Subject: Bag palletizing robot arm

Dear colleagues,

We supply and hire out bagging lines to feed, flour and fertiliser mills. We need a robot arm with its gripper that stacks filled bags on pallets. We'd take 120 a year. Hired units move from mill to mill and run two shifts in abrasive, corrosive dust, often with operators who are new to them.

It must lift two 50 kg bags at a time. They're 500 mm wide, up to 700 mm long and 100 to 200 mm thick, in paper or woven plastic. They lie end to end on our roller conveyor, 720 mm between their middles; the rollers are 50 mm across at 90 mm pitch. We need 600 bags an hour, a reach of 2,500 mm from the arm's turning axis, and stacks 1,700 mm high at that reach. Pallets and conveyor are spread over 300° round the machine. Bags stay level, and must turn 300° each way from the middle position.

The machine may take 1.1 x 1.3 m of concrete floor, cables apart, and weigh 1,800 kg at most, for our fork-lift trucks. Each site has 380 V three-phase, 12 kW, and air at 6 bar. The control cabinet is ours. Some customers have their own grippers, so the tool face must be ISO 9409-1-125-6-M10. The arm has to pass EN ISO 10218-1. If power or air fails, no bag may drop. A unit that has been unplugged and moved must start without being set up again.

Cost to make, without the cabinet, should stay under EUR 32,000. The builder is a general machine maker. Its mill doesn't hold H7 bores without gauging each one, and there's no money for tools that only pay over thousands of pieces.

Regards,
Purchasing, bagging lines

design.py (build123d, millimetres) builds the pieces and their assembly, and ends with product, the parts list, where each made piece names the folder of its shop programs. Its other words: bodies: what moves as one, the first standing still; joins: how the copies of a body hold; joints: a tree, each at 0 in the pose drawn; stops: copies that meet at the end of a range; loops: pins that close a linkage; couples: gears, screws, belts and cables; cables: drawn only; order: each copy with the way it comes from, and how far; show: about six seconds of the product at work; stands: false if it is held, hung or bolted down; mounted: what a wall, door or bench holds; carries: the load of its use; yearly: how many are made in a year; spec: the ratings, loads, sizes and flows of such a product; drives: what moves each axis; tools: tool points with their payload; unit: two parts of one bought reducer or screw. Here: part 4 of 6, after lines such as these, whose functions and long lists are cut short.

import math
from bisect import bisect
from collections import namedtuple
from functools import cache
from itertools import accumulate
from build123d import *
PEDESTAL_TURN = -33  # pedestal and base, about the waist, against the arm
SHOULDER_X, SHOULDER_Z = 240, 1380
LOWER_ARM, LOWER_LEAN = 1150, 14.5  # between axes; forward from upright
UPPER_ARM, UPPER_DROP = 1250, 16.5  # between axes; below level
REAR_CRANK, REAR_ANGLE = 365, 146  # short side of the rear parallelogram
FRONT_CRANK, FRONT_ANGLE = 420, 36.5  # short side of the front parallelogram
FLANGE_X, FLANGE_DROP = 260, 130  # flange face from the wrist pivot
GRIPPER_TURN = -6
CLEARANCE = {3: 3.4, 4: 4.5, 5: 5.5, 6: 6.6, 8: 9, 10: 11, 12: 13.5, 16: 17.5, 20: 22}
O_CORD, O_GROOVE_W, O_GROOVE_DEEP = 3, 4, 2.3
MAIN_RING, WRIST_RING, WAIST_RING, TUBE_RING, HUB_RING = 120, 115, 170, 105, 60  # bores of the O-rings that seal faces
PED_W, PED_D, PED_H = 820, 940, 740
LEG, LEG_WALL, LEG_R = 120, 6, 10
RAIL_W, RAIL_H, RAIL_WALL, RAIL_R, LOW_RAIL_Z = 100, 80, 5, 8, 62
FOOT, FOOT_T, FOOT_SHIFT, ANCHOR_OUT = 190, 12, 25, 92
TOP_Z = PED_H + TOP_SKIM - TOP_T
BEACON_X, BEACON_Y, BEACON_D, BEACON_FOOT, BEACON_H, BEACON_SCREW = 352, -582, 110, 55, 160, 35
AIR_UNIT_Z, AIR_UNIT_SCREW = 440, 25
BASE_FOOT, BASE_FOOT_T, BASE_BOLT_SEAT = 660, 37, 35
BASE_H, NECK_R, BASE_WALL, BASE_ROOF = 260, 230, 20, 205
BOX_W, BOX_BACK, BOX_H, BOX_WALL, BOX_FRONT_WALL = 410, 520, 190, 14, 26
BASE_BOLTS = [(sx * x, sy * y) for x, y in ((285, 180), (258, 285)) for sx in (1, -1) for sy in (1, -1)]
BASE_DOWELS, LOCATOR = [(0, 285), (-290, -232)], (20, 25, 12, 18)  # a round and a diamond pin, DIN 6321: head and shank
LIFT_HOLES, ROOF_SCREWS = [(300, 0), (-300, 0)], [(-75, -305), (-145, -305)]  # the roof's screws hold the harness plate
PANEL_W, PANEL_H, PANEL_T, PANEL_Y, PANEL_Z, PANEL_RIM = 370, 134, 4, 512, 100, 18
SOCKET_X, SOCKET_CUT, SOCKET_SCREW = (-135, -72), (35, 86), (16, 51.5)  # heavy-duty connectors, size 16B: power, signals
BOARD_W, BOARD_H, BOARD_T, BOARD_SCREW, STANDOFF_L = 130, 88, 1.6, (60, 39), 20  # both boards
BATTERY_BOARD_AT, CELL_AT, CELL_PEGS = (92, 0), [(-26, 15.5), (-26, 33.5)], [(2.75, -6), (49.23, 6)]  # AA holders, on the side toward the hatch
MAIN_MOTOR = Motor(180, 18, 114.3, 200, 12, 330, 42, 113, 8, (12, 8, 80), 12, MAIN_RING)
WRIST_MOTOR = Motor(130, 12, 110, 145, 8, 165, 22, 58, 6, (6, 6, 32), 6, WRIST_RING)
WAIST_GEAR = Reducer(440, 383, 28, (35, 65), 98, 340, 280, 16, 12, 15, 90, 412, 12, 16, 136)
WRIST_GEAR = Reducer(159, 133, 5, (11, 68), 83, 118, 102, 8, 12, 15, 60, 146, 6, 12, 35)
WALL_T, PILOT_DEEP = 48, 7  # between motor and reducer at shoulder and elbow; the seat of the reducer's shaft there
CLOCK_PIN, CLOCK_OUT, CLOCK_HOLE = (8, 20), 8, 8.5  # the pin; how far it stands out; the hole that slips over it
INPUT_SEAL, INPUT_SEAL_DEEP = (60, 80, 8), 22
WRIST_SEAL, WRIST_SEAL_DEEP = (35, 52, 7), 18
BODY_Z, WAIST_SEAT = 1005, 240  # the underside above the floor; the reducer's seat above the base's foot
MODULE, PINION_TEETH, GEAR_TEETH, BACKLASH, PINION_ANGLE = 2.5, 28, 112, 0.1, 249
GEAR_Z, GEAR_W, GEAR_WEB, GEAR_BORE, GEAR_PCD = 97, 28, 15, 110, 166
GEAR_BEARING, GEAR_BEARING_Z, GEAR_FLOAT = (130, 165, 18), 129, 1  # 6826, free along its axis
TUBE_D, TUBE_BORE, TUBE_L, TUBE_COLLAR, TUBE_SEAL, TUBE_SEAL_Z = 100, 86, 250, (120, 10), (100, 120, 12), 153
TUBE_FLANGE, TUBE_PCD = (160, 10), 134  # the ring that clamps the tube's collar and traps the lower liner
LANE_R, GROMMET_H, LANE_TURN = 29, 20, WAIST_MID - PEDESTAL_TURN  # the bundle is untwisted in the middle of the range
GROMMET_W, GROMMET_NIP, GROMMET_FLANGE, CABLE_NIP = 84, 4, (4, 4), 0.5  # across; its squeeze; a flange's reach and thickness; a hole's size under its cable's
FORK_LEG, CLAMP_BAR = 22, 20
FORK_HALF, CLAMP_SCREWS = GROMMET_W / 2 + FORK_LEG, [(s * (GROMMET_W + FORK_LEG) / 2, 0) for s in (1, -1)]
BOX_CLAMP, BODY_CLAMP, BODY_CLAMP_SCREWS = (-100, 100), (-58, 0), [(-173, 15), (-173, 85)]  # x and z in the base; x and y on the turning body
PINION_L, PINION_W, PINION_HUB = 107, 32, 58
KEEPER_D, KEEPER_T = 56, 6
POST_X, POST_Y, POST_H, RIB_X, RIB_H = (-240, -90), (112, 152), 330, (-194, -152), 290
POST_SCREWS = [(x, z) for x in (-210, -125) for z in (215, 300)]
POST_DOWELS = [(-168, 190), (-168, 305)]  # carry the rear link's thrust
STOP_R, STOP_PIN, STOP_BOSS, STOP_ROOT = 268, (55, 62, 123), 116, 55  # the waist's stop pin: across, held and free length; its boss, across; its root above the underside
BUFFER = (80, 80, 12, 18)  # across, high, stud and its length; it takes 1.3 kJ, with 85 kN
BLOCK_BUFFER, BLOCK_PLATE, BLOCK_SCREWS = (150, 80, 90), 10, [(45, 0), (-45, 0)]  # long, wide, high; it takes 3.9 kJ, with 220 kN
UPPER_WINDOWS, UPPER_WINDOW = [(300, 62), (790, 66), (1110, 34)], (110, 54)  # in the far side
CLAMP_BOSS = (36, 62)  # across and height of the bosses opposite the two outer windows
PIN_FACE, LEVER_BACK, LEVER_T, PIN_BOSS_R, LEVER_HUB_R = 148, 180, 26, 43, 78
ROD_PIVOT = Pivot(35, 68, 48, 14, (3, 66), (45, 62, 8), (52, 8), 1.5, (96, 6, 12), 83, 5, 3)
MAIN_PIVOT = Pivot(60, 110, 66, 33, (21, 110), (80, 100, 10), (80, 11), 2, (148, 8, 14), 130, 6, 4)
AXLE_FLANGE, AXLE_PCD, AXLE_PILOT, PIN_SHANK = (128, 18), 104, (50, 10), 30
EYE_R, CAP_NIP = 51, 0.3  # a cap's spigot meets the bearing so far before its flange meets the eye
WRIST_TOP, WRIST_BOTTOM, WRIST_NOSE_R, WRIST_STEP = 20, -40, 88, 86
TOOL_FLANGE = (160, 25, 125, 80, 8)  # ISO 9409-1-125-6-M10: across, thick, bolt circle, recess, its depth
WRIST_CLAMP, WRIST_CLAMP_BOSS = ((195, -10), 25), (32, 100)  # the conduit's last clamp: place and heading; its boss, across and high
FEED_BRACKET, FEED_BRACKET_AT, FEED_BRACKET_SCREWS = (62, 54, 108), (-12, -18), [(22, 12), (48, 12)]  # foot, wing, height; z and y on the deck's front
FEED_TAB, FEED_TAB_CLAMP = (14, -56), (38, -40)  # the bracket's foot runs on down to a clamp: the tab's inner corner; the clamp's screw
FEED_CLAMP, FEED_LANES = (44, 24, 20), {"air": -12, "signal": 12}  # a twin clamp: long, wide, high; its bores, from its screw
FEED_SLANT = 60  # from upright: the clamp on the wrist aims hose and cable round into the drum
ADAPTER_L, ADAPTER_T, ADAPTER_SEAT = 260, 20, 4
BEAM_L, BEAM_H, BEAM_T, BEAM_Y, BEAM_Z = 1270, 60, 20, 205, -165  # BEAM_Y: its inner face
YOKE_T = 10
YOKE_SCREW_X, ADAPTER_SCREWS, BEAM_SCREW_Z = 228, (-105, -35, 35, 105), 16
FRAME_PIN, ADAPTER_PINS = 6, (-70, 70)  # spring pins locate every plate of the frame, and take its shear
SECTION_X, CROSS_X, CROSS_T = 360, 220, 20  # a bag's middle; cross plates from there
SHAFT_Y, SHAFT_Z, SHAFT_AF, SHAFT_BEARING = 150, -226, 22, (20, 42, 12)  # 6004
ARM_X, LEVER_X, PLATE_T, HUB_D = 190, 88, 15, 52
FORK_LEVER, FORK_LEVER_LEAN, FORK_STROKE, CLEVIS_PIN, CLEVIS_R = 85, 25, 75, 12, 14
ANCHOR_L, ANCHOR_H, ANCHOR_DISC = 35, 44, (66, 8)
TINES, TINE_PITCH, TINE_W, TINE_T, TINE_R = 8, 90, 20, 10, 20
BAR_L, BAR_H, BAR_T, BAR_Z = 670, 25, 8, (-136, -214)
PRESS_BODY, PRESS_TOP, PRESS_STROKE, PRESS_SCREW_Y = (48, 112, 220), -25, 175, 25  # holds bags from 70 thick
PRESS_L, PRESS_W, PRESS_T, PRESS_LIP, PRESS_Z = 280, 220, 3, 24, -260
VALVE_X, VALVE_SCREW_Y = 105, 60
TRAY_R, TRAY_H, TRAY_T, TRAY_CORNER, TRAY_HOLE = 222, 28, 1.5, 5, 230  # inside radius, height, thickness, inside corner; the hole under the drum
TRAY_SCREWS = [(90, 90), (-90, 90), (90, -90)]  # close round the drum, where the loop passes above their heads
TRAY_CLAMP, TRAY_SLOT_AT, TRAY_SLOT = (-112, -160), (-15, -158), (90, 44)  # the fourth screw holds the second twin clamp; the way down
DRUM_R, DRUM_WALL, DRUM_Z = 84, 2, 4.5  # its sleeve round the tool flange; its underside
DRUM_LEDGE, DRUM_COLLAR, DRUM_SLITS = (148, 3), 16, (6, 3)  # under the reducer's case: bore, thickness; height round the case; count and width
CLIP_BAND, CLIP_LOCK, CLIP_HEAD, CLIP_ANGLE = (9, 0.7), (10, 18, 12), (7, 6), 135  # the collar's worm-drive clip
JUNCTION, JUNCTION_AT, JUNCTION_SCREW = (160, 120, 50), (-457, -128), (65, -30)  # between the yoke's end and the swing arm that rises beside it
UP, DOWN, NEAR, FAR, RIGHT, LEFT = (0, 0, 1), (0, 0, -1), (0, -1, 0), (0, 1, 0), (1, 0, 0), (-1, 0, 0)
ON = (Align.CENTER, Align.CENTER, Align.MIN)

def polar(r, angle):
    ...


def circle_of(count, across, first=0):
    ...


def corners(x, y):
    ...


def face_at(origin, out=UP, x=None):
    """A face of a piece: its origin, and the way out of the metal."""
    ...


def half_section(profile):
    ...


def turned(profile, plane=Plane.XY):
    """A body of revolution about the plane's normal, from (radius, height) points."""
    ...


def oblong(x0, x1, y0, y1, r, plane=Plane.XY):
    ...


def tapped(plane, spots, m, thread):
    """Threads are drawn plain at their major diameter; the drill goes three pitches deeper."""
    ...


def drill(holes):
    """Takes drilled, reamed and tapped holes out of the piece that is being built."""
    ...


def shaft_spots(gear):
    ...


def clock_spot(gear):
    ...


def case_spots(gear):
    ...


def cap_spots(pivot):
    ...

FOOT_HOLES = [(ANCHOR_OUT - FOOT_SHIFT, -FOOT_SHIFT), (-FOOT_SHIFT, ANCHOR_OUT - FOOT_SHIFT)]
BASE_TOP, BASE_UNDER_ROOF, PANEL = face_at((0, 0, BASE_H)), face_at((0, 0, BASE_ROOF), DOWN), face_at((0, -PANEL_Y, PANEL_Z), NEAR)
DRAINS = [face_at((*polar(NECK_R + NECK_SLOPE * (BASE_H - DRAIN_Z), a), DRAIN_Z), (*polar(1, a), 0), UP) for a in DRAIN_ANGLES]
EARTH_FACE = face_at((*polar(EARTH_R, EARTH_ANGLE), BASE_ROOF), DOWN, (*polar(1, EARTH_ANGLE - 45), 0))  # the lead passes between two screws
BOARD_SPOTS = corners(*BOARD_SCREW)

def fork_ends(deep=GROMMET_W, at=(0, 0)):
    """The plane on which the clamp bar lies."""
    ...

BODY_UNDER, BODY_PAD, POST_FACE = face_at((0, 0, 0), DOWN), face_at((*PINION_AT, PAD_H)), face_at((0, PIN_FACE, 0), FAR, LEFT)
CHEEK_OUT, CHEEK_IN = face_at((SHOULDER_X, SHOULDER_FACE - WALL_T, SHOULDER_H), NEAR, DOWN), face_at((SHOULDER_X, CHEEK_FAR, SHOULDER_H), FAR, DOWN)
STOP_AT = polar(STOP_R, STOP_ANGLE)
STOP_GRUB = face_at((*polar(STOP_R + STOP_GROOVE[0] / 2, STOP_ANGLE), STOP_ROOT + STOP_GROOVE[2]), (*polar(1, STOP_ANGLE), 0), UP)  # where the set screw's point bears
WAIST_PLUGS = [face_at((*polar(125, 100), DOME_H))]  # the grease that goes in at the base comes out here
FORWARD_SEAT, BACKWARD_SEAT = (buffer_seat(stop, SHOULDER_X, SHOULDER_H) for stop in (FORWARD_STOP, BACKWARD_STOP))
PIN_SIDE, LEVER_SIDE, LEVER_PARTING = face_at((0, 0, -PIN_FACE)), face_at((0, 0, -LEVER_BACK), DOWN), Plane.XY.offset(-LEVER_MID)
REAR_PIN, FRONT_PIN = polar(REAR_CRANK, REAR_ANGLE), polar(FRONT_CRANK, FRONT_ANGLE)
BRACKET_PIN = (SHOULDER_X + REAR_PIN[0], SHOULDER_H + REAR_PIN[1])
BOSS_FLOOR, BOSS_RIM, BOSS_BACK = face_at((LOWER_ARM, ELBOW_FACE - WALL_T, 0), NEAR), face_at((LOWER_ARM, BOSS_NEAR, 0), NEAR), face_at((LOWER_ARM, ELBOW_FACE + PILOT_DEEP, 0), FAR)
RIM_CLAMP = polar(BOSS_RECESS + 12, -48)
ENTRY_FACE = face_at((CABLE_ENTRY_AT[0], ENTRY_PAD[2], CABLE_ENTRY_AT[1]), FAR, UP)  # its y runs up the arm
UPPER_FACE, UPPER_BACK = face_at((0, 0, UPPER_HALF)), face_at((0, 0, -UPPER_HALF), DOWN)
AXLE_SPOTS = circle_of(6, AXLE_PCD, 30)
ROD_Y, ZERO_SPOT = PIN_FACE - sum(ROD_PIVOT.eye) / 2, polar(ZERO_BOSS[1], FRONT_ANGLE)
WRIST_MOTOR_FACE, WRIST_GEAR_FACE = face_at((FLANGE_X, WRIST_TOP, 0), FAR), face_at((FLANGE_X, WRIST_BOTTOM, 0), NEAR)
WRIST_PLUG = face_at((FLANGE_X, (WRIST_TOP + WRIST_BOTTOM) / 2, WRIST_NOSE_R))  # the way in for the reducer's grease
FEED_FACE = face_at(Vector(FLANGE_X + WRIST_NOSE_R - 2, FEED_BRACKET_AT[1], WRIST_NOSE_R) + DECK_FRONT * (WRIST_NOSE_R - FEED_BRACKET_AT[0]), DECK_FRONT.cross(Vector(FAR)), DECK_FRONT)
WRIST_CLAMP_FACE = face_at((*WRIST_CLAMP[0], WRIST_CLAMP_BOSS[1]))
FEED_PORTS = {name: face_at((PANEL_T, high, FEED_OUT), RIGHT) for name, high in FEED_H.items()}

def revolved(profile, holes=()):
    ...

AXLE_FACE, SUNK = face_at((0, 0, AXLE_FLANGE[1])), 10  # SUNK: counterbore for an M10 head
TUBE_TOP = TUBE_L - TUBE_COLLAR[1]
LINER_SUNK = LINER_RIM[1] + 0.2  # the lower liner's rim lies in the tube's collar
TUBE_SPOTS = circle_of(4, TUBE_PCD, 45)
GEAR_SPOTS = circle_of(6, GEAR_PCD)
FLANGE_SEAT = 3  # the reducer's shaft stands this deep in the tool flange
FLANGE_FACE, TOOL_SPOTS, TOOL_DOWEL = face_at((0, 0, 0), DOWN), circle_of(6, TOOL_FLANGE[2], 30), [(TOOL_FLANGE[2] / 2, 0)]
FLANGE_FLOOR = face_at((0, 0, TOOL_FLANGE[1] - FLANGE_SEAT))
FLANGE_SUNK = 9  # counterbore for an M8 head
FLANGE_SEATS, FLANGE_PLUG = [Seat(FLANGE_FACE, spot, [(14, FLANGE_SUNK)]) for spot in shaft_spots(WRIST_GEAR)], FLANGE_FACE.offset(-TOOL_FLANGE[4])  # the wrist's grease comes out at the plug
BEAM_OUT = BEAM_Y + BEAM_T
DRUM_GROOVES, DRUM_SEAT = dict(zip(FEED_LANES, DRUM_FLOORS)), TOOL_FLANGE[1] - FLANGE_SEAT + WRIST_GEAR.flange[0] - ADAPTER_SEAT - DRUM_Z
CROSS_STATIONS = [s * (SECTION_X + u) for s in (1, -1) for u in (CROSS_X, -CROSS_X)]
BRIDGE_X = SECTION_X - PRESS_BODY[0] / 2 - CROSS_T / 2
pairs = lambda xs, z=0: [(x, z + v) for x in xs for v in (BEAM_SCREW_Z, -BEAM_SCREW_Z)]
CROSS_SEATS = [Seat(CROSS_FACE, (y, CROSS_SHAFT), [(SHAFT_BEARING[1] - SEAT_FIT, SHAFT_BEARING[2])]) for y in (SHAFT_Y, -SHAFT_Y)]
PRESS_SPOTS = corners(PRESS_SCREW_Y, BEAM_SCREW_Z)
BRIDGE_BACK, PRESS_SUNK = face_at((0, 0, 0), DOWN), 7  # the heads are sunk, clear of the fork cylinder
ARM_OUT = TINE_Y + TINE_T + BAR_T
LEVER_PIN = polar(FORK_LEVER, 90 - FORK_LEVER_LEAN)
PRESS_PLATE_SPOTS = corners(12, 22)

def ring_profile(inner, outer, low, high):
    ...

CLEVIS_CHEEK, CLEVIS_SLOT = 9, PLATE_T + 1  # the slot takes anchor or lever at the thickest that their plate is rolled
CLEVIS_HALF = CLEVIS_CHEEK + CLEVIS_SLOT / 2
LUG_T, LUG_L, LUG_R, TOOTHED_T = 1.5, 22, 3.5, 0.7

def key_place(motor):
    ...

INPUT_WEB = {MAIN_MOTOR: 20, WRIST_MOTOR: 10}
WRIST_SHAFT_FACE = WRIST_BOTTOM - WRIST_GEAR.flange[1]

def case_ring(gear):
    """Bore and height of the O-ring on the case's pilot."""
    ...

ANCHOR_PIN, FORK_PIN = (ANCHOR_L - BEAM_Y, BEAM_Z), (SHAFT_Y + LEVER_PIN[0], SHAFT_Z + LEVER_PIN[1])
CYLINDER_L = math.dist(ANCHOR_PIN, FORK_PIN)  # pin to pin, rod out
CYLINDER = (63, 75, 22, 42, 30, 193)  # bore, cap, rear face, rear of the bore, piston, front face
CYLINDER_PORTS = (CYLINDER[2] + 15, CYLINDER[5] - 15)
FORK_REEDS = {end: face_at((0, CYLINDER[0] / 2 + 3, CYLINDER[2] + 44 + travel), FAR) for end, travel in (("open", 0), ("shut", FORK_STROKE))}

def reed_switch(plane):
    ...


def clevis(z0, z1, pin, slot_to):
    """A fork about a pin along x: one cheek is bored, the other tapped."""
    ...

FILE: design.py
def clevis_thread(pin):
    return [{"male": False, "d": 10, "pitch": 1.5, "from": [CLEVIS_SLOT / 2, 0, pin], "to": [CLEVIS_HALF, 0, pin]}]


def fitting(plane, tube=8):
    """A push-in fitting, 20 long."""
    return turned([(0, -1), (8, -1), (8, 7), (tube / 2 + 2.5, 7), (tube / 2 + 2.5, 20), (0, 20)], plane)


@cache
def make_fork_cylinder():
    """Tie-rod cylinder along z from its rear pin; the ports face +y."""
    bore_d, cap, rear, floor, piston, front = CYLINDER
    with BuildPart() as barrel:
        for z in (rear, front - 30):
            extrude(oblong(-cap / 2, cap / 2, -cap / 2, cap / 2, 6, Plane.XY.offset(z)), 30)
        revolve(half_section([(0, rear + 1), (bore_d / 2 + 3, rear + 1), (bore_d / 2 + 3, front - 1), (16, front - 1), (16, front + 10), (0, front + 10)]), Axis.Z)
        with Locations(*[(x, y, rear + 1) for x, y in corners(28, 28)]):
            Cylinder(4, front - rear - 2, align=ON)
        add(clevis(-CLEVIS_R, rear + 1, 0, rear - 2))
        add([fitting(face_at((0, cap / 2, z), FAR)) for z in CYLINDER_PORTS] + [reed_switch(plane) for plane in FORK_REEDS.values()])
        revolve(half_section([(0, floor), (bore_d / 2, floor), (bore_d / 2, floor + piston + FORK_STROKE), (10.03, floor + piston + FORK_STROKE), (10.03, front + 11), (0, front + 11)]), Axis.Z, mode=Mode.SUBTRACT)
    return barrel.part


@cache
def make_fork_piston():
    bore_d, _, _, floor, piston, _ = CYLINDER
    low = floor + FORK_STROKE
    with BuildPart() as rod:
        revolve(half_section([(0, low), (bore_d / 2 - 0.03, low), (bore_d / 2 - 0.03, low + piston), (10, low + piston), (10, CYLINDER_L - 50), (0, CYLINDER_L - 50)]), Axis.Z)
        add(clevis(CYLINDER_L - 56, CYLINDER_L + CLEVIS_R, CYLINDER_L, CYLINDER_L - 34))
    return rod.part


PRESS_BOTTOM, PRESS_GUIDE, PRESS_PISTON = PRESS_TOP - PRESS_BODY[2], 42, 20
PRESS_BODY_HOLES = tapped(face_at((-PRESS_BODY[0] / 2, 0, BEAM_Z), LEFT), PRESS_SPOTS, 6, 14)
PRESS_FOOT_HOLES = tapped(face_at((0, 0, PRESS_Z), DOWN), PRESS_PLATE_SPOTS, 6, 12)
PRESS_REEDS = {end: face_at((PRESS_BODY[0] / 2, y, PRESS_TOP - 20 - travel), RIGHT) for end, y, travel in (("up", -8, 0), ("down", -20, PRESS_STROKE))}
PRESS_PORTS = [face_at((-PRESS_BODY[0] / 2, y, PRESS_TOP - 20), LEFT) for y in (-21, 21)]


@cache
def make_press_cylinder():
    """Guided cylinder, 32 bore, at its height in the gripper."""
    top = PRESS_TOP - 10
    with BuildPart() as block:
        extrude(oblong(-PRESS_BODY[0] / 2, PRESS_BODY[0] / 2, -PRESS_BODY[1] / 2, PRESS_BODY[1] / 2, 4, Plane.XY.offset(PRESS_BOTTOM)), PRESS_BODY[2])
        add([fitting(port) for port in PRESS_PORTS] + [reed_switch(plane) for plane in PRESS_REEDS.values()])
        revolve(half_section([(0, top), (16, top), (16, top - PRESS_PISTON - PRESS_STROKE), (8.03, top - PRESS_PISTON - PRESS_STROKE), (8.03, PRESS_BOTTOM), (0, PRESS_BOTTOM)]), Axis.Z, mode=Mode.SUBTRACT)
        with Locations((0, PRESS_GUIDE, PRESS_BOTTOM), (0, -PRESS_GUIDE, PRESS_BOTTOM)):
            Cylinder(8.03, PRESS_BODY[2], align=ON, mode=Mode.SUBTRACT)
        drill(PRESS_BODY_HOLES)
    return block.part


@cache
def make_press_slide():
    top = PRESS_TOP - 10
    with BuildPart() as slide:
        extrude(oblong(-22, 22, -55, 55, 4, Plane.XY.offset(PRESS_Z)), 12)
        revolve(half_section([(0, top), (15.97, top), (15.97, top - PRESS_PISTON), (8, top - PRESS_PISTON), (8, PRESS_Z + 1), (0, PRESS_Z + 1)]), Axis.Z)
        with Locations((0, PRESS_GUIDE, PRESS_Z + 1), (0, -PRESS_GUIDE, PRESS_Z + 1)):
            Cylinder(8, PRESS_TOP - PRESS_Z - 1, align=ON)
        drill(PRESS_FOOT_HOLES)
    return slide.part


VALVE_OUTLETS, VALVE_INLET, VALVE_H = (-45, -27, -9, 9, 27, 45), (-13.5, 53, -36), 50
VALVE_INLETS = [face_at((VALVE_INLET[0], s * VALVE_INLET[1], VALVE_INLET[2]), out) for s, out in ((1, FAR), (-1, NEAR))]
GAUGE_PORT, GAUGE_THREAD, GAUGE_DEEP = face_at((11, *VALVE_INLET[1:]), FAR), (13.157, 1.337), 12  # G1/4


@cache
def make_valve_block():
    """Manifold with two 5/2 valves, hanging from z = 0: four outlets for the forks, two for the press; a button bleeds what its check valve holds."""
    with BuildPart() as block:
        extrude(oblong(-22, 22, -VALVE_SCREW_Y - 10, VALVE_SCREW_Y + 10, 3), -10)
        extrude(oblong(-22, 22, -53, 53, 3), -VALVE_H)
        for y in (-24, 24):
            extrude(oblong(-20, 20, y - 11, y + 11, 2), -VALVE_H - 34)
        add(turned([(0, -1), (7, -1), (7, 10), (4, 10), (4, 18), (0, 18)], face_at((0, 0, -VALVE_H), DOWN)))
        add([fitting(face_at((22, y, -30), RIGHT)) for y in VALVE_OUTLETS] + [fitting(inlet, 10) for inlet in VALVE_INLETS])
        add(turned(ring_profile(0, GAUGE_THREAD[0], -GAUGE_DEEP, 0), GAUGE_PORT), mode=Mode.SUBTRACT)
        with Locations((0, VALVE_SCREW_Y), (0, -VALVE_SCREW_Y)):
            Cylinder(CLEARANCE[6] / 2, 30, mode=Mode.SUBTRACT)
    return block.part


PRESSURE_SWITCH_L, STUD_L = 36, 9
GAUGE_STUD = [(0, -STUD_L), (GAUGE_THREAD[0] / 2 - 1, -STUD_L), (GAUGE_THREAD[0] / 2, 1 - STUD_L), (GAUGE_THREAD[0] / 2, 0), (9, 0)]


@cache
def make_air_plug():
    """Shuts the first manifold's gauge port."""
    with BuildPart() as plug:
        revolve(half_section([*GAUGE_STUD, (9, 4), (0, 4)]), Axis.Z)
        with BuildSketch(Plane.XY.offset(4)):
            RegularPolygon(3, 6, major_radius=False)
        extrude(amount=-7, mode=Mode.SUBTRACT)
    return plug.part


@cache
def make_pressure_switch():
    """In the gauge port of the last manifold on the line; z = 0 is its sealing face."""
    return revolved([*GAUGE_STUD, (9, PRESSURE_SWITCH_L - 6), (4, PRESSURE_SWITCH_L), (0, PRESSURE_SWITCH_L)])


LID_SPOTS, JUNCTION_WALL, JUNCTION_BOSS = corners(JUNCTION[0] / 2 - 7, JUNCTION[1] / 2 - 7), 3, 10
JUNCTION_HOLES = tapped(face_at((0, 0, JUNCTION[2])), LID_SPOTS, 4, 12) + tapped(face_at((0, 0, JUNCTION_BOSS)), BOARD_SPOTS, 3, 6)
JUNCTION_GLANDS = [20 * (k - 3) for k in range(7)]


@cache
def make_junction_box():
    """Die-cast box with seven cable glands in its top; its back lies on z = 0."""
    w, h, deep = JUNCTION
    with BuildPart() as box:
        extrude(oblong(-w / 2, w / 2, -h / 2, h / 2, 7), deep)
        extrude(oblong(JUNCTION_WALL - w / 2, w / 2 - JUNCTION_WALL, JUNCTION_WALL - h / 2, h / 2 - JUNCTION_WALL, 4, Plane.XY.offset(JUNCTION_WALL)), deep, mode=Mode.SUBTRACT)
        with Locations(*LID_SPOTS):
            Cylinder(6, deep, align=ON)
        with Locations(*BOARD_SPOTS):
            Cylinder(3.5, JUNCTION_BOSS, align=ON)
        for x in JUNCTION_GLANDS:
            add(turned(ring_profile(9, 18, -1, 16), face_at((x, h / 2, 32), FAR)))
            add(turned(ring_profile(0, 9, -6, 1), face_at((x, h / 2, 32), FAR)), mode=Mode.SUBTRACT)
        with Locations(*[(s * JUNCTION_SCREW[0], JUNCTION_SCREW[1]) for s in (1, -1)]):
            Cylinder(CLEARANCE[5] / 2, 8, mode=Mode.SUBTRACT)
        drill(JUNCTION_HOLES)
    return box.part


@cache
def make_junction_lid():
    with BuildPart() as lid:
        with BuildSketch():
            RectangleRounded(*JUNCTION[:2], 7)
            with Locations(*LID_SPOTS):
                Circle(CLEARANCE[4] / 2, mode=Mode.SUBTRACT)
        extrude(amount=4)
    return lid.part


SOCKET_H, HOOD_H, INSERT_DEEP, GLAND_R = 26, 94, (26, 20), (20, 16)  # the last two: power, signals
SOCKET_FLANGE = 4.5  # with its gasket


@cache
def make_socket(k):
    """Bulkhead housing with its insert, which passes through the plate."""
    with BuildPart() as socket:
        extrude(oblong(-21.5, 21.5, -56.5, 56.5, 4), SOCKET_FLANGE)
        extrude(oblong(-19, 19, -45, 45, 5), SOCKET_H)
        extrude(oblong(-17, 17, -41, 41, 2), -INSERT_DEEP[k])
        with Locations(*corners(*SOCKET_SCREW)):
            Cylinder(CLEARANCE[4] / 2, 10, mode=Mode.SUBTRACT)
    return socket.part


@cache
def make_hood(k):
    r = GLAND_R[k]
    with BuildPart() as hood:
        extrude(oblong(-21.5, 21.5, -46.5, 46.5, 6, Plane.XY.offset(SOCKET_H)), HOOD_H - SOCKET_H - 18, taper=1)
        revolve(half_section([(0, HOOD_H - 20), (r, HOOD_H - 20), (r, HOOD_H - 3), (r - 4, HOOD_H), (0, HOOD_H)]), Axis.Z)
    return hood.part


BEACON_HOLES = tapped(face_at((0, 0, 0), DOWN), [(BEACON_SCREW, 0), (-BEACON_SCREW, 0)], 5, 14)


@cache
def make_beacon_foot():
    return revolved([(0, 0), (BEACON_D / 2 + 2, 0), (BEACON_D / 2, BEACON_FOOT), (0, BEACON_FOOT)], BEACON_HOLES)


@cache
def make_beacon_lens():
    r = BEACON_D / 2
    with BuildPart() as lens:
        revolve(half_section([(0, BEACON_FOOT), (r, BEACON_FOOT), (r - 4, BEACON_H), (0, BEACON_H)]), Axis.Z)
        fillet(lens.faces().sort_by(Axis.Z)[-1].edges(), 22)
    return lens.part


AIR_BOWLS, AIR_PORT_Y, AIR_OUT, AIR_COCK = (-48, 26), -42, 36, 36  # AIR_COCK: length of the shut-off valve


@cache
def make_air_unit():
    """Lockable shut-off and dump valve, filter-regulator with its gauge, and lubricator, on a bracket whose back lies on z = 0; y is up."""
    with BuildPart() as unit:
        extrude(oblong(-40, 40, AIR_PORT_Y - 10, 10, 4), 3)
        extrude(oblong(AIR_BOWLS[0] - 30 - AIR_COCK, AIR_BOWLS[1] + 30, AIR_PORT_Y - 22, AIR_PORT_Y + 22, 6, Plane.XY.offset(2)), 2 * AIR_OUT - 8)
        for x in AIR_BOWLS:
            add(turned([(0, 20), (27, 20), (27, 112), (20, 126), (5, 128), (5, 140), (0, 140)], face_at((x, AIR_PORT_Y, AIR_OUT), NEAR)))
        add(turned([(0, 20), (19, 20), (17, 70), (0, 70)], face_at((AIR_BOWLS[0], AIR_PORT_Y, AIR_OUT), FAR)))
        add(turned([(0, 0), (8, 0), (8, 34), (24, 34), (24, 56), (0, 56)], face_at((AIR_BOWLS[0], AIR_PORT_Y, AIR_OUT))))
        add(turned([(0, 20), (8, 20), (8, 28), (15, 28), (15, 42), (0, 42)], face_at((AIR_BOWLS[0] - 30 - AIR_COCK / 2, AIR_PORT_Y, AIR_OUT), FAR)))
        add([fitting(face_at((AIR_BOWLS[0] - 30 - AIR_COCK, AIR_PORT_Y, AIR_OUT), LEFT), 10), fitting(face_at((AIR_BOWLS[1] + 30, AIR_PORT_Y, AIR_OUT), RIGHT), 10)])
        with Locations((AIR_UNIT_SCREW, 0), (-AIR_UNIT_SCREW, 0)):
            Cylinder(CLEARANCE[6] / 2, 8, mode=Mode.SUBTRACT)
    return unit.part


CONDUIT_D, CLAMP_EYE = 26, (30, 19)


@cache
def make_conduit_clamp():
    """The conduit runs along x, beside the screw."""
    with BuildPart() as clamp:
        extrude(oblong(-12, 12, -12, CLAMP_EYE[0], 4), 4)
        add(turned(ring_profile(0, 2 * CLAMP_EYE[1] - 1, -12, 12), face_at((0, *CLAMP_EYE), RIGHT)))
        add(turned(ring_profile(0, CONDUIT_D, -13, 13), face_at((0, *CLAMP_EYE), RIGHT)), mode=Mode.SUBTRACT)
        Cylinder(CLEARANCE[8] / 2, 10, mode=Mode.SUBTRACT)
    return clamp.part


# ================================================================ places, in the order of assembly
COPIES, JOINS = {}, []
FLIP = Rot(180, 0, 0)


def fit(name, on, *places):
    """Lists copies of a piece on a body, and gives their names."""
    known = COPIES.setdefault(name, [])
    known += [(on, place) for place in places]
    return [f"{name}-{k + 1}" for k in range(len(known) - len(places), len(known))]


def places(name):
    return [place for _, place in COPIES[name]]


def point(frame, *at):
    return [round(v, 3) for v in (frame * Pos(*at)).position]


def way(frame, local=UP):
    return [round(v, 6) for v in (frame * Pos(*local)).position - frame.position]


def put(names, frame=None, travel=0, local=UP):
    """A step: the copies come along the frame's z axis, or along another of its directions."""
    return {"put": names, **({"from": way(frame, local), "travel": travel} if travel else {})}


def group(name, *steps):
    return {"group": name, "steps": list(steps)}


def join(kind, names, *others):
    JOINS.extend([name, other, kind] for name in names for other in others)
    return names


def screws(m, length, on, frame, spots=((0, 0),), travel=0):
    """Cap screws of class 12.9, whose heads bear on the frame's xy plane; all screws go in with thread-locking compound, which isn't drawn."""
    return put(fit(f"Screw M{m}x{length}", on, *[frame * Pos(*s) for s in spots]), frame, travel or length + 5)


def plugs(on, frame, faces, name="Grease plug"):
    return [put(fit(name, on, frame * face.location), frame * face.location, 20) for face in faces]


def clock_pin(gear, on, shaft, seat):
    """Pressed into the seat while an anvil can stand behind it, so that no force passes the reducer's bearings."""
    return put(join("press", fit("Clocking pin", on, shaft * Pos(*clock_spot(gear), CLOCK_OUT - CLOCK_PIN[1])), seat), shaft, 40)


def locating_pins(on, face, spots, into):
    """A round pin, and a diamond pin that is relieved toward it."""
    toward = math.degrees(math.atan2(spots[1][1] - spots[0][1], spots[1][0] - spots[0][0]))
    return put(join("press", fit("Dowel pin", on, face * Pos(*spots[0])) + fit("Diamond pin", on, face * Pos(*spots[1]) * Rot(0, 0, toward)), into), face, 30)


def harness_holder(name, insert, on, at, deep=GROMMET_W, spot=(0, 0), turn=0):
    """The insert slides into the fork, and the bar is screwed down on it."""
    fork, rubber, bar = fit(name, on, at), fit(insert, on, at * Pos(*spot) * Rot(0, 0, turn)), at * fork_ends(deep, spot).location
    return group(name.lower(), put(fork), put(join("clamp", rubber, *fork), bar, deep + 10), put(fit("Clamp bar", on, bar), bar, 20), screws(8, 35, on, bar * Pos(0, 0, CLAMP_BAR), CLAMP_SCREWS))


def face_ring(bore_d, on, face):
    """An O-ring goes into its groove in a face, where grease holds it."""
    return put(fit(f"O-ring {bore_d}", on, face * Pos(0, 0, -O_GROOVE_DEEP / 2)), face, 20)


def pilot_ring(gear, on, case):
    """An O-ring is stretched over a reducer's pilot."""
    bore_d, z = case_ring(gear)
    return put(fit(f"O-ring {bore_d}", on, case * Pos(0, 0, z)), case, gear.length - z + 10)


def window_covers(name, on, frame, spots, heights, casting):
    return put(join("press", fit(name, on, *[frame * Pos(*spot, z) for spot, z in zip(spots, heights)]), casting), frame, 25, DOWN)


def side(x, z, angle=0, y=0):
    """A frame in the arm's plane, with z toward the near side."""
    return Pos(x, y, z) * Rot(90, 0, 0) * Rot(0, 0, angle)


def reach(start, length, angle):
    return tuple(a + b for a, b in zip(start, polar(length, angle)))


SHOULDER = (SHOULDER_X, SHOULDER_Z)
ELBOW = reach(SHOULDER, LOWER_ARM, 90 - LOWER_LEAN)
WRIST_PIVOT = reach(ELBOW, UPPER_ARM, -UPPER_DROP)
LINK_FOOT, LINK_HEAD = (reach(p, REAR_CRANK, REAR_ANGLE) for p in (SHOULDER, ELBOW))
ROD_FOOT, ROD_HEAD = (reach(p, FRONT_CRANK, FRONT_ANGLE) for p in (ELBOW, WRIST_PIVOT))
PED, TURRET = Rot(0, 0, PEDESTAL_TURN), Pos(0, 0, BODY_Z)
BASE = PED * Pos(0, 0, PED_H)
LOWER = Pos(SHOULDER_X, 0, SHOULDER_Z) * Rot(0, LOWER_LEAN - 90, 0)
UPPER, LEVER, WRIST, BRACKET_AT = side(*ELBOW, -UPPER_DROP), side(*ELBOW), side(*WRIST_PIVOT), side(0, BODY_Z)
TOOL = Pos(WRIST_PIVOT[0] + FLANGE_X, 0, WRIST_PIVOT[1] - FLANGE_DROP) * Rot(0, 0, GRIPPER_TURN)
GRIP = TOOL * Pos(0, 0, ADAPTER_SEAT)

MOTORS = {"waist": TURRET * BODY_PAD.location, "shoulder": TURRET * CHEEK_OUT.location, "elbow": LOWER * BOSS_FLOOR.location, "flange": WRIST * WRIST_MOTOR_FACE.location}
BOX_HOLDER, BODY_HOLDER, FEED_AT = BASE * face_at((BOX_CLAMP[0], ROOF_SCREWS[0][1] - GROMMET_H / 2, BOX_CLAMP[1]), FAR).location, TURRET * Pos(0, 0, RIB_H), WRIST * FEED_FACE.location
DRUM_AT, TRAY_END = GRIP * Pos(0, 0, DRUM_Z) * Rot(0, 0, -GRIPPER_TURN), math.degrees(math.atan2(*TRAY_CLAMP[::-1])) + 360
FEED_CLAMPS = {"wrist": FEED_AT * Pos(*FEED_TAB_CLAMP, PANEL_T) * Rot(0, 0, 180 - FEED_SLANT), "gripper": GRIP * Pos(*TRAY_CLAMP, TRAY_T) * Rot(0, 0, TRAY_END)}


def pedestal():
    x, y, high = (PED_W - LEG) / 2, (PED_D - LEG) / 2, TOP_Z - RAIL_H / 2
    feet = [PED * Pos(u, v) * Rot(0, 0, 90 * k) * Pos(FOOT_SHIFT, FOOT_SHIFT) for k, (u, v) in enumerate(corners(x, y))]
    plates, legs = fit("Foot plate", "ground", *feet), fit("Leg", "ground", *[PED * Pos(u, v, FOOT_T) for u, v in corners(x, y)])
    ends = fit("End rail", "ground", *[PED * Pos(0, v, z) for v in (y, -y) for z in (LOW_RAIL_Z, high)])
    sides = fit("Side rail", "ground", *[PED * Pos(u, 0, z) * Rot(0, 0, 90) for u in (x, -x) for z in (LOW_RAIL_Z, high)])
    top = fit("Top plate", "ground", PED * Pos(0, 0, TOP_Z))
    for plate, leg in zip(plates, legs):  # MAG fillet welds
        join("weld", [leg], plate, *top)
    for rails, pair in ((ends[:2], (0, 1)), (ends[2:], (2, 3)), (sides[:2], (0, 3)), (sides[2:], (1, 2))):
        join("weld", rails, *[legs[k] for k in pair])
        join("weld", rails[1:], *top)
    anchors = [{"put": fit("Floor anchor", "ground", *[foot * Pos(*s, FOOT_T) for s in FOOT_HOLES]), "path": [[0, 0, 40], way(foot, (250, 250, 0))]} for foot in feet]
    return [put(plates), put(legs, PED, 50), put([ends[0], ends[2], sides[0], sides[2]], PED, 720), put([ends[1], ends[3], sides[1], sides[3]], PED, 100), put(top, PED, 50), *anchors]


def motor(axis, on, size=MAIN_MOTOR, turn=0):
    """A servo motor with its key, on the bench."""
    name, at, rotor = "Main" if size is MAIN_MOTOR else "Wrist", MOTORS[axis], f"{axis} rotor"
    parts = [copy for part in ("housing", "stator", "brake", "encoder", "power plug", "encoder plug") for copy in fit(f"{name} motor {part}", on, at)]
    shaft = at * Rot(0, 0, turn)
    parts += fit(f"{name} motor rotor", rotor, shaft)
    return [put(parts), put(join("press", fit(f"{name} motor key", rotor, shaft * key_place(size)), parts[-1]), shaft, 20, RIGHT)]


def mount_motor(axis, on, bench, size=MAIN_MOTOR, deep=0):
    at = MOTORS[axis]
    return [face_ring(size.ring, on, at), group(f"{axis} motor", *bench), put([f"@{axis} motor"], at, max(size.shaft_l, deep) + 40),
            screws(size.screw, 35 if size is MAIN_MOTOR else 25, on, at * Pos(0, 0, size.plate), circle_of(4, size.pcd, 45), size.length + 40)]


def waist():
    gear, sun, below = WAIST_GEAR, Rot(0, 0, PINION_ANGLE), TURRET * FLIP
    seat, bearing, block = BASE * Pos(0, 0, WAIST_SEAT), TURRET * Pos(0, 0, GEAR_BEARING_Z), TURRET * FORWARD_SEAT.location
    case, stop, roof, earth = Pos(0, 0, PED_H + WAIST_SEAT), TURRET * Pos(*STOP_AT, STOP_ROOT), BASE * BASE_UNDER_ROOF.location, BASE * EARTH_FACE.location
    tube, grub, ring = BASE * Pos(0, 0, BASE_ROOF), TURRET * STOP_GRUB.offset(16).location, BASE * BASE_UNDER_ROOF.offset(TUBE_COLLAR[1]).location
    body_name, wheel = fit("Turning body", "turret", TURRET), fit("Centre gear", "centre gear", TURRET * sun * Pos(0, 0, GEAR_Z))
    steps = [put(body_name), put(join("press", fit("Tube seal", "turret", TURRET * Pos(0, 0, TUBE_SEAL_Z + TUBE_SEAL[2]) * FLIP), *body_name), below, 200),
             group("waist reducer", put(fit("Waist reducer case", "turret", case) + fit("Waist reducer shaft", "ground", seat) + fit("Waist reducer sun", "centre gear", case * sun)),
                   pilot_ring(gear, "turret", case), put(wheel, TURRET, 30), screws(8, 25, "centre gear", TURRET * sun * Pos(0, 0, GEAR_Z + GEAR_WEB), GEAR_SPOTS),
                   # the outer ring is a slip fit with retaining compound
                   put(join("glue", fit("Gear bearing outer ring", "turret", bearing), *body_name) + join("press", fit("Gear bearing inner ring", "centre gear", bearing), *wheel), TURRET, 30)),
             put(["@waist reducer"], below, 200), screws(12, 50, "turret", case * Pos(0, 0, gear.flange[0]) * FLIP, case_spots(gear)),
             group("stop pin", put(fit("Stop pin", "turret", stop)), put(join("glue", fit("Waist buffer", "turret", stop * Pos(0, 0, 4 - STOP_PIN[2])), "Stop pin-1"), below, 45)),
             put(["@stop pin"], below, 130), put(fit("Set screw", "turret", grub), grub, 40), *plugs("turret", TURRET, WAIST_PLUGS),
             buffer("turret", TURRET * BACKWARD_SEAT.location), put(fit("Shoulder buffer", "turret", block), block, 25), screws(10, 25, "turret", block * Pos(0, 0, BLOCK_PLATE), BLOCK_SCREWS, BLOCK_BUFFER[2] + 25),
             group("base", put(fit("Base", "ground", BASE)), clock_pin(gear, "ground", seat, "Base-1"), face_ring(WAIST_RING, "ground", seat), *plugs("ground", BASE, DRAINS, "Port plug"),
                   harness_holder("Harness plate", "Harness clamp", "ground", BOX_HOLDER, turn=LANE_TURN), put(["@harness plate"], below, 200), screws(8, 30, "ground", BASE * Pos(0, 0, BOX_H), ROOF_SCREWS)),
             put(["@base"], below, 100), screws(16, 60, "ground", roof, shaft_spots(gear)), face_ring(TUBE_RING, "ground", roof),
             put(fit("Earth lug", "ground", earth), earth, 20), put(fit("Toothed washer", "ground", earth * Pos(0, 0, LUG_T)), earth, 20), screws(6, 12, "ground", earth * Pos(0, 0, LUG_T + TOOTHED_T)),
             group("cable tube", put(fit("Cable tube", "ground", tube)), put(join("press", fit("Tube liner", "ground", ring * Pos(0, 0, -LINER_SUNK)), "Cable tube-1"), below, 30)),
             put(["@cable tube"], below, 480), put(fit("Tube flange", "ground", ring), below, 30), screws(8, 35, "ground", ring * Pos(0, 0, TUBE_FLANGE[1]), TUBE_SPOTS),
             put(join("press", fit("Tube liner", "ground", tube * Pos(0, 0, TUBE_TOP)), "Cable tube-1"), tube, 30),
             harness_holder("Harness bracket", "Harness clamp", "turret", BODY_HOLDER, spot=BODY_CLAMP), put(["@harness bracket"], TURRET, 60), screws(8, 35, "turret", BODY_HOLDER * Pos(0, 0, GROMMET_H), BODY_CLAMP_SCREWS)]
    turn = PINION_ANGLE - 180 - 180 / PINION_TEETH
    pinion = MOTORS["waist"] * Rot(0, 0, turn) * Pos(0, 0, -MAIN_MOTOR.collar - PINION_L)
    bench = [*motor("waist", "turret", turn=turn), put(fit("Waist pinion", "waist rotor", pinion), pinion * FLIP, 120), *keeper("waist rotor", pinion * FLIP)]
    return [locating_pins("ground", BASE, BASE_DOWELS, "Top plate-1"), group("waist", *steps), put(["@waist"], BASE, 60), screws(20, 65, "ground", BASE * Pos(0, 0, BASE_BOLT_SEAT), BASE_BOLTS), *mount_motor("waist", "turret", bench)]


def keeper(on, face):
    return [put(fit("Keeper washer", on, face), face, 20), screws(12, 30, on, face * Pos(0, 0, KEEPER_T))]


def rod_pin(on, frame, spot):
    at = frame * PIN_SIDE.location * Pos(*spot)
    return [put(fit("Rod pin", on, at), at, 40), *keeper(on, at * Pos(0, 0, PIN_FACE - LEVER_BACK) * FLIP)]


def bearing_in(pivot, name, eye, on, stub_on, at):
    """Seal and bearing go into an eye; at is the foot of the stub that they will run on."""
    seal = join("press", fit(f"{name} seal", on, at * Pos(0, 0, pivot.start - pivot.seal[2] - 1.5)), *eye)
    rings = at * Pos(0, 0, pivot.start)
    return [put(seal, at, pivot.eye[1] + 10), put(join("press", fit(f"{name} bearing cup", on, rings), *eye) + fit(f"{name} bearing cones", stub_on, rings), at, pivot.eye[1] + 10)]


def cap(pivot, name, on, face):
    """Caps go on with flange sealant, which isn't drawn."""
    steps = [put(fit(f"{name} cap", on, face), face, 25), screws(pivot.cap_m, 16 if pivot is ROD_PIVOT else 20, on, face * Pos(0, 0, pivot.cap[1]), cap_spots(pivot))]
    return steps + ([put(fit("Grease nipple", on, face * Pos(0, 0, pivot.cap[2])), face, 15)] if pivot is MAIN_PIVOT else [])


def close_pivot(pivot, name, on, stub_on, at):
    return [put(fit(f"{name} locknut", stub_on, at * Pos(0, 0, pivot.start + pivot.width)), at, 30), *cap(pivot, name, on, at * Pos(0, 0, pivot.eye[1] + CAP_NIP))]


def input_screw(axis, gear, size, length):
    depth = size.shaft_l + 2 + INPUT_WEB[size]
    return screws(size.end_screw, length, f"{axis} rotor", MOTORS[axis] * Pos(0, 0, -depth) * FLIP, travel=gear.length + 60)


def arm_joint(axis, gear, on, moves, link, frame, hub, sunk, case_screw, shaft_screw, faces, inlet):
    """Shoulder or elbow: the reducer's case is screwed into the link's hub, its shaft to the wall that carries the motor; grease goes in at that wall and comes out at the hub's back."""
    name, wall, casting = axis.capitalize(), MOTORS[axis], "Turning body-1" if on == "turret" else "Lower arm-1"
    shaft, case = wall * Pos(0, 0, -WALL_T) * FLIP, frame * hub.offset(gear.flange[1]).location * FLIP
    unit = fit(f"{name} reducer case", moves, case) + fit(f"{name} reducer shaft", on, shaft)
    bench = [*motor(axis, on), put(fit(f"{name} reducer input gear", f"{axis} rotor", shaft), shaft, MAIN_MOTOR.shaft_l + 10), input_screw(axis, gear, MAIN_MOTOR, 45)]
    seal = fit("Input seal", on, wall * Pos(0, 0, INPUT_SEAL[2] - INPUT_SEAL_DEEP) * FLIP)
    # the input gear is screwed to the motor's shaft, and goes in and comes out with the motor
    return [group(f"{axis} reducer", put(unit), pilot_ring(gear, moves, case)), clock_pin(gear, on, shaft, casting), face_ring(MAIN_RING, on, shaft),
            group(moves, put(fit(link, moves, frame)), put([f"@{axis} reducer"], case * FLIP, 130), screws(gear.case_m, case_screw, moves, case * Pos(0, 0, gear.flange[0]) * FLIP, case_spots(gear)), *plugs(moves, frame, faces)),
            {"put": [f"@{moves}"], "path": [way(shaft, (0, 0, PILOT_DEEP + CLOCK_OUT + 2)), [0, 0, 500]]} if on == "turret" else put([f"@{moves}"], shaft, 80),
            screws(gear.shaft_m, shaft_screw, on, wall * Pos(0, 0, -sunk), shaft_spots(gear)), *plugs(on, TURRET if on == "turret" else LOWER, [inlet], "Port plug"),
            put(join("press", seal, casting), wall, 90), *mount_motor(axis, on, bench, deep=gear.length + WALL_T)]


def buffer(on, at):
    return put(fit("Arm buffer", on, at), at, BUFFER[3] + 7)


def feed_clamp(on, at, screw):
    return [put(fit("Feed clamp", on, at), at, 20), screws(6, screw, on, at * Pos(0, 0, FEED_CLAMP[2]))]


def feed_bracket():
    air, signal = (FEED_AT * FEED_PORTS[name].location for name in ("air", "signal"))
    behind = Pos(0, 0, -PANEL_T) * FLIP
    return [group("feed bracket", put(fit("Feed bracket", "wrist", FEED_AT)), put(fit("Air inlet", "wrist", air), air, 30), put(fit("Air inlet nut", "wrist", air * behind), air, 30, DOWN),
                  put(fit("Wrist socket", "wrist", signal), signal, 30), put(fit("Wrist socket nut", "wrist", signal * behind), signal, 30, DOWN), *feed_clamp("wrist", FEED_CLAMPS["wrist"], 25)),
            put(["@feed bracket"], FEED_AT, 30), screws(6, 12, "wrist", FEED_AT * Pos(0, 0, PANEL_T), FEED_BRACKET_SCREWS), put(fit("Wrist plug", "wrist", signal), signal, 25)]


def hose_drum():
    """It slides up over the reducer's case before the tool flange goes on, and its clip is drawn tight."""
    drum, clip = fit("Hose drum", "wrist", DRUM_AT), fit("Drum clip", "wrist", DRUM_AT * Pos(0, 0, DRUM_SEAT + DRUM_COLLAR / 2) * Rot(0, 0, CLIP_ANGLE))
    return [group("hose drum", put(join("clamp", drum, "Wrist reducer case-1")), put(join("clamp", clip, *drum), DRUM_AT, 20)), put(["@hose drum"], DRUM_AT, 40, DOWN)]


def wrist_drive():
    gear, face = WRIST_GEAR, MOTORS["flange"]
    case, shaft = face * Pos(0, 0, WRIST_SHAFT_FACE - WRIST_TOP), TOOL * Pos(0, 0, TOOL_FLANGE[1] - FLANGE_SEAT)
    unit = fit("Wrist reducer case", "wrist", case) + fit("Wrist reducer shaft", "gripper", shaft) + fit("Wrist reducer input gear", "flange rotor", case)
    return [group("wrist reducer", put(unit), pilot_ring(gear, "wrist", case)), put(["@wrist reducer"], case * FLIP, 80),
            screws(6, 70, "wrist", case * Pos(0, 0, gear.flange[0]) * FLIP, case_spots(gear)), *plugs("wrist", WRIST, [WRIST_PLUG]),
            put(join("press", fit("Wrist seal", "wrist", face * Pos(0, 0, WRIST_SEAL[2] - WRIST_SEAL_DEEP) * FLIP), "Wrist housing-1"), face, 40),
            *mount_motor("flange", "wrist", motor("flange", "wrist", WRIST_MOTOR), WRIST_MOTOR), input_screw("flange", gear, WRIST_MOTOR, 25), *hose_drum(),
            group("tool flange", put(fit("Tool flange", "gripper", TOOL)), clock_pin(gear, "gripper", shaft, "Tool flange-1"), face_ring(HUB_RING, "gripper", TOOL * FLANGE_FLOOR.location), *plugs("gripper", TOOL, [FLANGE_PLUG])),
            put(["@tool flange"], TOOL * FLIP, 30), screws(8, 25, "gripper", TOOL * Pos(0, 0, FLANGE_SUNK) * FLIP, shaft_spots(gear)),
            put(join("press", fit("Flange dowel", "gripper", TOOL * Pos(*TOOL_DOWEL[0], -12)), "Tool flange-1"), TOOL * FLIP, 30), *feed_bracket()]


def linkage():
    steps = [face_ring(HUB_RING, "upper arm", UPPER * UPPER_BACK.location),
             locating_pins("turret", TURRET * POST_FACE.location, [(-x, z) for x, z in POST_DOWELS], "Turning body-1"),
             group("bracket", put(fit("Link bracket", "turret", BRACKET_AT)), *rod_pin("turret", BRACKET_AT, BRACKET_PIN)), put(["@bracket"], BRACKET_AT, 100, DOWN),
             screws(16, 55, "turret", BRACKET_AT * LEVER_SIDE.location, [(x, -z) for x, z in POST_SCREWS])]
    for x, on, name, frame, pins in ((0, "elbow lever", "Elbow lever", LEVER, (REAR_PIN, FRONT_PIN)), (UPPER_ARM, "wrist", "Wrist housing", WRIST, (FRONT_PIN,))):
        axle, stub, casting = UPPER * UPPER_BACK.location * Pos(x, 0), frame * UPPER_BACK.location, fit(name, on, frame)
        bench = [put(casting), *bearing_in(MAIN_PIVOT, "Pivot", casting, on, "upper arm", stub), *[step for spot in pins for step in rod_pin(on, frame, spot)], *(wrist_drive() if x else [])]
        steps += [put(fit("Pivot axle", "upper arm", axle), axle, 30), screws(10, 25, "upper arm", axle * Pos(0, 0, AXLE_FLANGE[1] - SUNK), AXLE_SPOTS),
                  group(on, *bench), put([f"@{on}"], stub, 200), *close_pivot(MAIN_PIVOT, "Pivot", on, "upper arm", stub)]
    for name, on, foot, angle, length, carriers in (("Rear link", "rear link", LINK_FOOT, 90 - LOWER_LEAN, LOWER_ARM, ("turret", "elbow lever")), ("Front rod", "front rod", ROD_FOOT, -UPPER_DROP, UPPER_ARM, ("elbow lever", "wrist"))):
        rod, stubs = fit(name, on, side(*foot, angle, ROD_Y)), [side(*foot, angle, PIN_FACE) * Pos(x, 0) for x in (0, length)]
        steps += [group(on, put(rod), *[step for at, carrier in zip(stubs, carriers) for step in bearing_in(ROD_PIVOT, "Rod", rod, on, carrier, at)]), put([f"@{on}"], stubs[0], 85),
                  *[step for at, carrier in zip(stubs, carriers) for step in close_pivot(ROD_PIVOT, "Rod", on, carrier, at)]]
    return steps


HALVES = [GRIP * Rot(0, 0, 180 * k) for k in (0, 1)]
SECTIONS = [half * Pos(SECTION_X, 0) for half in HALVES]
SIDES = [section * Rot(0, 0, 180 * k) for section in SECTIONS for k in (0, 1)]  # one for each fork, with +y outward
FORKS = [at * Pos(0, SHAFT_Y, SHAFT_Z) for at in SIDES]
CYLINDERS = [at * face_at((LEVER_X, *ANCHOR_PIN), (0, FORK_PIN[0] - ANCHOR_PIN[0], FORK_PIN[1] - ANCHOR_PIN[1]), LEFT).location for at in SIDES]
BEAMS = [half * face_at((0, -BEAM_Y, BEAM_Z), NEAR).location for half in HALVES]
PRESSURE_SWITCH = HALVES[1] * Pos(VALVE_X, 0, -ADAPTER_T) * GAUGE_PORT.location
JUNCTION_BOX = GRIP * face_at((JUNCTION_AT[0], -BEAM_OUT, JUNCTION_AT[1]), NEAR).location


def across(frame, x, thick):
    """A plate that stands across the gripper, centred on x."""
    return frame * Plane.YZ.offset(x - thick / 2).location


def bush(on, at, eye):
    return put(join("press", fit("Clevis bush", on, at), eye), at, 20)


def fork(k):
    at, on = FORKS[k], f"fork {k + 1}"
    lever, arms = across(at, LEVER_X, PLATE_T), [across(at, x, PLATE_T) for x in (ARM_X, -ARM_X)]
    grub = lambda plate, out: put(fit("Set screw", on, frame := plate * face_at((0, out[1] * (SHAFT_AF / 2 + 16), PLATE_T / 2), out).location), frame, 25)
    bars = fit("Tine bar", on, *[at * face_at((0, ARM_OUT, z), NEAR).location for z in BAR_Z])
    tines = join("weld", fit("Tine", on, *[at * Pos((n - (TINES - 1) / 2) * TINE_PITCH, 0) for n in range(TINES)]), *bars)  # TIG
    return group(on, put(fit("Rocking shaft", on, across(at, 0, 0))), put(fit("Fork lever", on, lever), lever, 160), grub(lever, NEAR), bush(on, lever * Pos(*LEVER_PIN), f"Fork lever-{k + 1}"),
                 put(fit("Swing arm", on, arms[0]), at, 60, RIGHT), put(fit("Swing arm", on, arms[1]), at, 60, LEFT), *[grub(arm, FAR) for arm in arms],
                 group(f"comb {k + 1}", put(bars), put(tines, at, 40, NEAR)), put([f"@comb {k + 1}"], at, 60, NEAR),
                 screws(6, 20, on, at * face_at((0, ARM_OUT - BAR_T, 0), NEAR).location, [(x, z) for x in (ARM_X, -ARM_X) for z in BAR_Z]))


def cross_plate(k):
    """The plate at the -x end of fork k, which also carries the other fork of its section."""
    at = across(SIDES[k] * Pos(0, 0, BEAM_Z), -CROSS_X, CROSS_T)
    plate = fit("Cross plate", "gripper", at)
    steps = [put(plate)]
    for seat, other in zip(CROSS_SEATS, (k, k ^ 1)):
        rings = at * Pos(*seat.spot, CROSS_T - SHAFT_BEARING[2])
        steps.append(put(join("press", fit("Shaft bearing outer ring", "gripper", rings), *plate) + join("press", fit("Shaft bearing inner ring", f"fork {other + 1}", rings), f"Rocking shaft-{other + 1}"), at, 30))
    return group(f"cross plate {k + 1}", *steps)


def press(n):
    at, on = SECTIONS[n], f"press {n + 1}"
    bridge = across(HALVES[n] * Pos(0, 0, BEAM_Z), BRIDGE_X, CROSS_T)
    return group(on, put(fit("Press bridge", "gripper", bridge)), put(fit("Press cylinder", "gripper", at) + fit("Press slide", on, at), at, 30, RIGHT), screws(6, 25, "gripper", bridge * Pos(0, 0, PRESS_SUNK) * FLIP, PRESS_SPOTS))


def press_plate(n):
    """It goes on from below, between the forks."""
    plate, on = SECTIONS[n] * Pos(0, 0, PRESS_Z - PRESS_T), f"press {n + 1}"
    return [put(fit("Press plate", on, plate), plate, 40, DOWN), put(fit("Button screw", on, *[plate * FLIP * Pos(*s) for s in PRESS_PLATE_SPOTS]), plate, 20, DOWN)]


def frame_side(n):
    face = BEAMS[n] * Pos(0, 0, BEAM_T)
    return group(f"frame side {n + 1}", put(fit("Beam", "gripper", BEAMS[n])), put(fit("Yoke", "gripper", face * Pos(0, -BEAM_Z)), face, 30),
                 screws(8, 25, "gripper", face * Pos(0, 0, YOKE_T), pairs([YOKE_SCREW_X, -YOKE_SCREW_X])))


def side_fasteners(n):
    """Pins first, then screws."""
    beam, yoke, top = BEAMS[n] * Pos(0, 0, BEAM_T), BEAMS[n] * Pos(0, 0, BEAM_T + YOKE_T), -BEAM_Z - ADAPTER_T / 2
    own, way_round = (f"Beam-{n + 1}", f"Yoke-{n + 1}"), 1 - 2 * n
    pin = lambda name, face, spot, *through: put(join("press", fit(name, "gripper", face * Pos(*spot)), *through), face, 45)
    return [*[pin("Spring pin", beam, (way_round * x, 0), own[0], f"Cross plate-{k}") for x, k in zip(CROSS_STATIONS, (2, 1, 4, 3))],
            *[pin("Long spring pin", yoke, (way_round * x, 0), *own, f"Press bridge-{k}") for x, k in ((BRIDGE_X, 1), (-BRIDGE_X, 2))],
            *[pin("Spring pin", yoke, (x, top), own[1], "Adapter plate-1") for x in ADAPTER_PINS],
            screws(8, 35, "gripper", beam, pairs(CROSS_STATIONS)), screws(8, 45, "gripper", yoke, pairs([BRIDGE_X, -BRIDGE_X])), screws(8, 30, "gripper", yoke, [(x, top) for x in ADAPTER_SCREWS])]


def gripper():
    steps = []
    for n, at in enumerate(SECTIONS):
        a, b = 2 * n, 2 * n + 1
        steps += [cross_plate(a), cross_plate(b), fork(a), fork(b),
                  group(f"section {n + 1}", put([f"@cross plate {a + 1}"]), put([f"@fork {a + 1}"], at, 60, RIGHT), put([f"@fork {b + 1}"], at, 60, RIGHT), put([f"@cross plate {b + 1}"], at, 120, RIGHT))]
    valves = [half * Pos(VALVE_X, 0, -ADAPTER_T) for half in HALVES]
    steps += [press(0), press(1),
              group("adapter", put(fit("Adapter plate", "gripper", GRIP * Pos(0, 0, -ADAPTER_T))), put(fit("Hose tray", "gripper", GRIP), GRIP, 20), *feed_clamp("gripper", FEED_CLAMPS["gripper"], 35),
                    put(fit("Button screw", "gripper", *[GRIP * Pos(*s, TRAY_T) for s in TRAY_SCREWS]), GRIP, 20),
                    put(fit("Valve block", "gripper", *valves), GRIP, 30, DOWN), *[screws(6, 25, "gripper", at * Pos(0, 0, -10) * FLIP, [(0, VALVE_SCREW_Y), (0, -VALVE_SCREW_Y)], 90) for at in valves],
                    *plugs("gripper", valves[0], [GAUGE_PORT], "Air plug"), put(fit("Pressure switch", "gripper", PRESSURE_SWITCH), PRESSURE_SWITCH, 20))]
    # all that lies between the two sides is laid against the first, and the second closes on it
    steps += [frame_side(0), put(["@frame side 1"]), *[put([f"@{name}"], BEAMS[0], 60, DOWN) for name in ("section 1", "section 2", "press 1", "press 2", "adapter")], *side_fasteners(0),
              frame_side(1), put(["@frame side 2"], BEAMS[1], 60), *side_fasteners(1), *press_plate(0), *press_plate(1)]
    for k, (at, cylinder) in enumerate(zip(SIDES, CYLINDERS)):
        disc, on, rod = at * face_at((LEVER_X, -BEAM_OUT - YOKE_T * (k % 2), BEAM_Z), NEAR).location, f"cylinder {k + 1}", f"piston {k + 1}"
        pin = lambda z, carrier: put(fit("Clevis screw", carrier, frame := cylinder * face_at((-CLEVIS_HALF, 0, z), LEFT).location), frame, 42)
        anchor = across(at * Pos(0, -BEAM_Y, BEAM_Z), LEVER_X, PLATE_T)
        steps += [group(f"anchor {k + 1}", put(fit("Cylinder anchor", "gripper", anchor)), bush("gripper", anchor * Pos(ANCHOR_L, 0), f"Cylinder anchor-{k + 1}")),
                  group(on, put(fit("Fork cylinder", on, cylinder) + fit("Fork piston", rod, cylinder)), put([f"@anchor {k + 1}"], at, 60, NEAR), pin(0, on)),
                  put([f"@{on}"], at, 220), pin(CYLINDER_L, rod), put(fit("Anchor washer", "gripper", disc), disc, 20), screws(10, 40 + YOKE_T * (k % 2), "gripper", disc * Pos(0, 0, ANCHOR_DISC[1]))]
    box, board, lid = JUNCTION_BOX, JUNCTION_BOX * Pos(0, 0, JUNCTION_BOSS), JUNCTION_BOX * Pos(0, 0, JUNCTION[2])
    steps += [put(fit("Junction box", "gripper", box), box, 30), screws(5, 16, "gripper", box * Pos(0, 0, JUNCTION_WALL), [(s * JUNCTION_SCREW[0], JUNCTION_SCREW[1]) for s in (1, -1)]),
              put(fit("Valve board", "gripper", board), box, 60), screws(3, 6, "gripper", board * Pos(0, 0, BOARD_T), BOARD_SPOTS),
              put(fit("Junction box lid", "gripper", lid), box, 20), screws(4, 12, "gripper", lid * Pos(0, 0, 4), LID_SPOTS)]
    return [group("gripper", *steps), put(["@gripper"], GRIP, 60, DOWN), screws(10, 35, "gripper", GRIP * Pos(0, 0, -ADAPTER_T) * FLIP, TOOL_SPOTS)]


PANEL_AT = BASE * PANEL.location
BATTERY_BOARD = PANEL_AT * Pos(*BATTERY_BOARD_AT) * FLIP
ENTRY_AT = LOWER * ENTRY_FACE.location
AIR_UNIT = PED * face_at(((PED_W - LEG) / 2, -PED_D / 2, AIR_UNIT_Z), NEAR).location

CLAMPS = [("lower arm", LOWER * BOSS_RIM.location * Pos(*RIM_CLAMP) * Rot(0, 0, -140)), *[("upper arm", UPPER * Pos(*spot, CLAMP_BOSS[1]) * Rot(0, 0, turn)) for spot, turn in zip(UPPER_WINDOWS[1:], (-8, 185))],
          ("wrist", WRIST * WRIST_CLAMP_FACE.location * Rot(0, 0, WRIST_CLAMP[1]))]
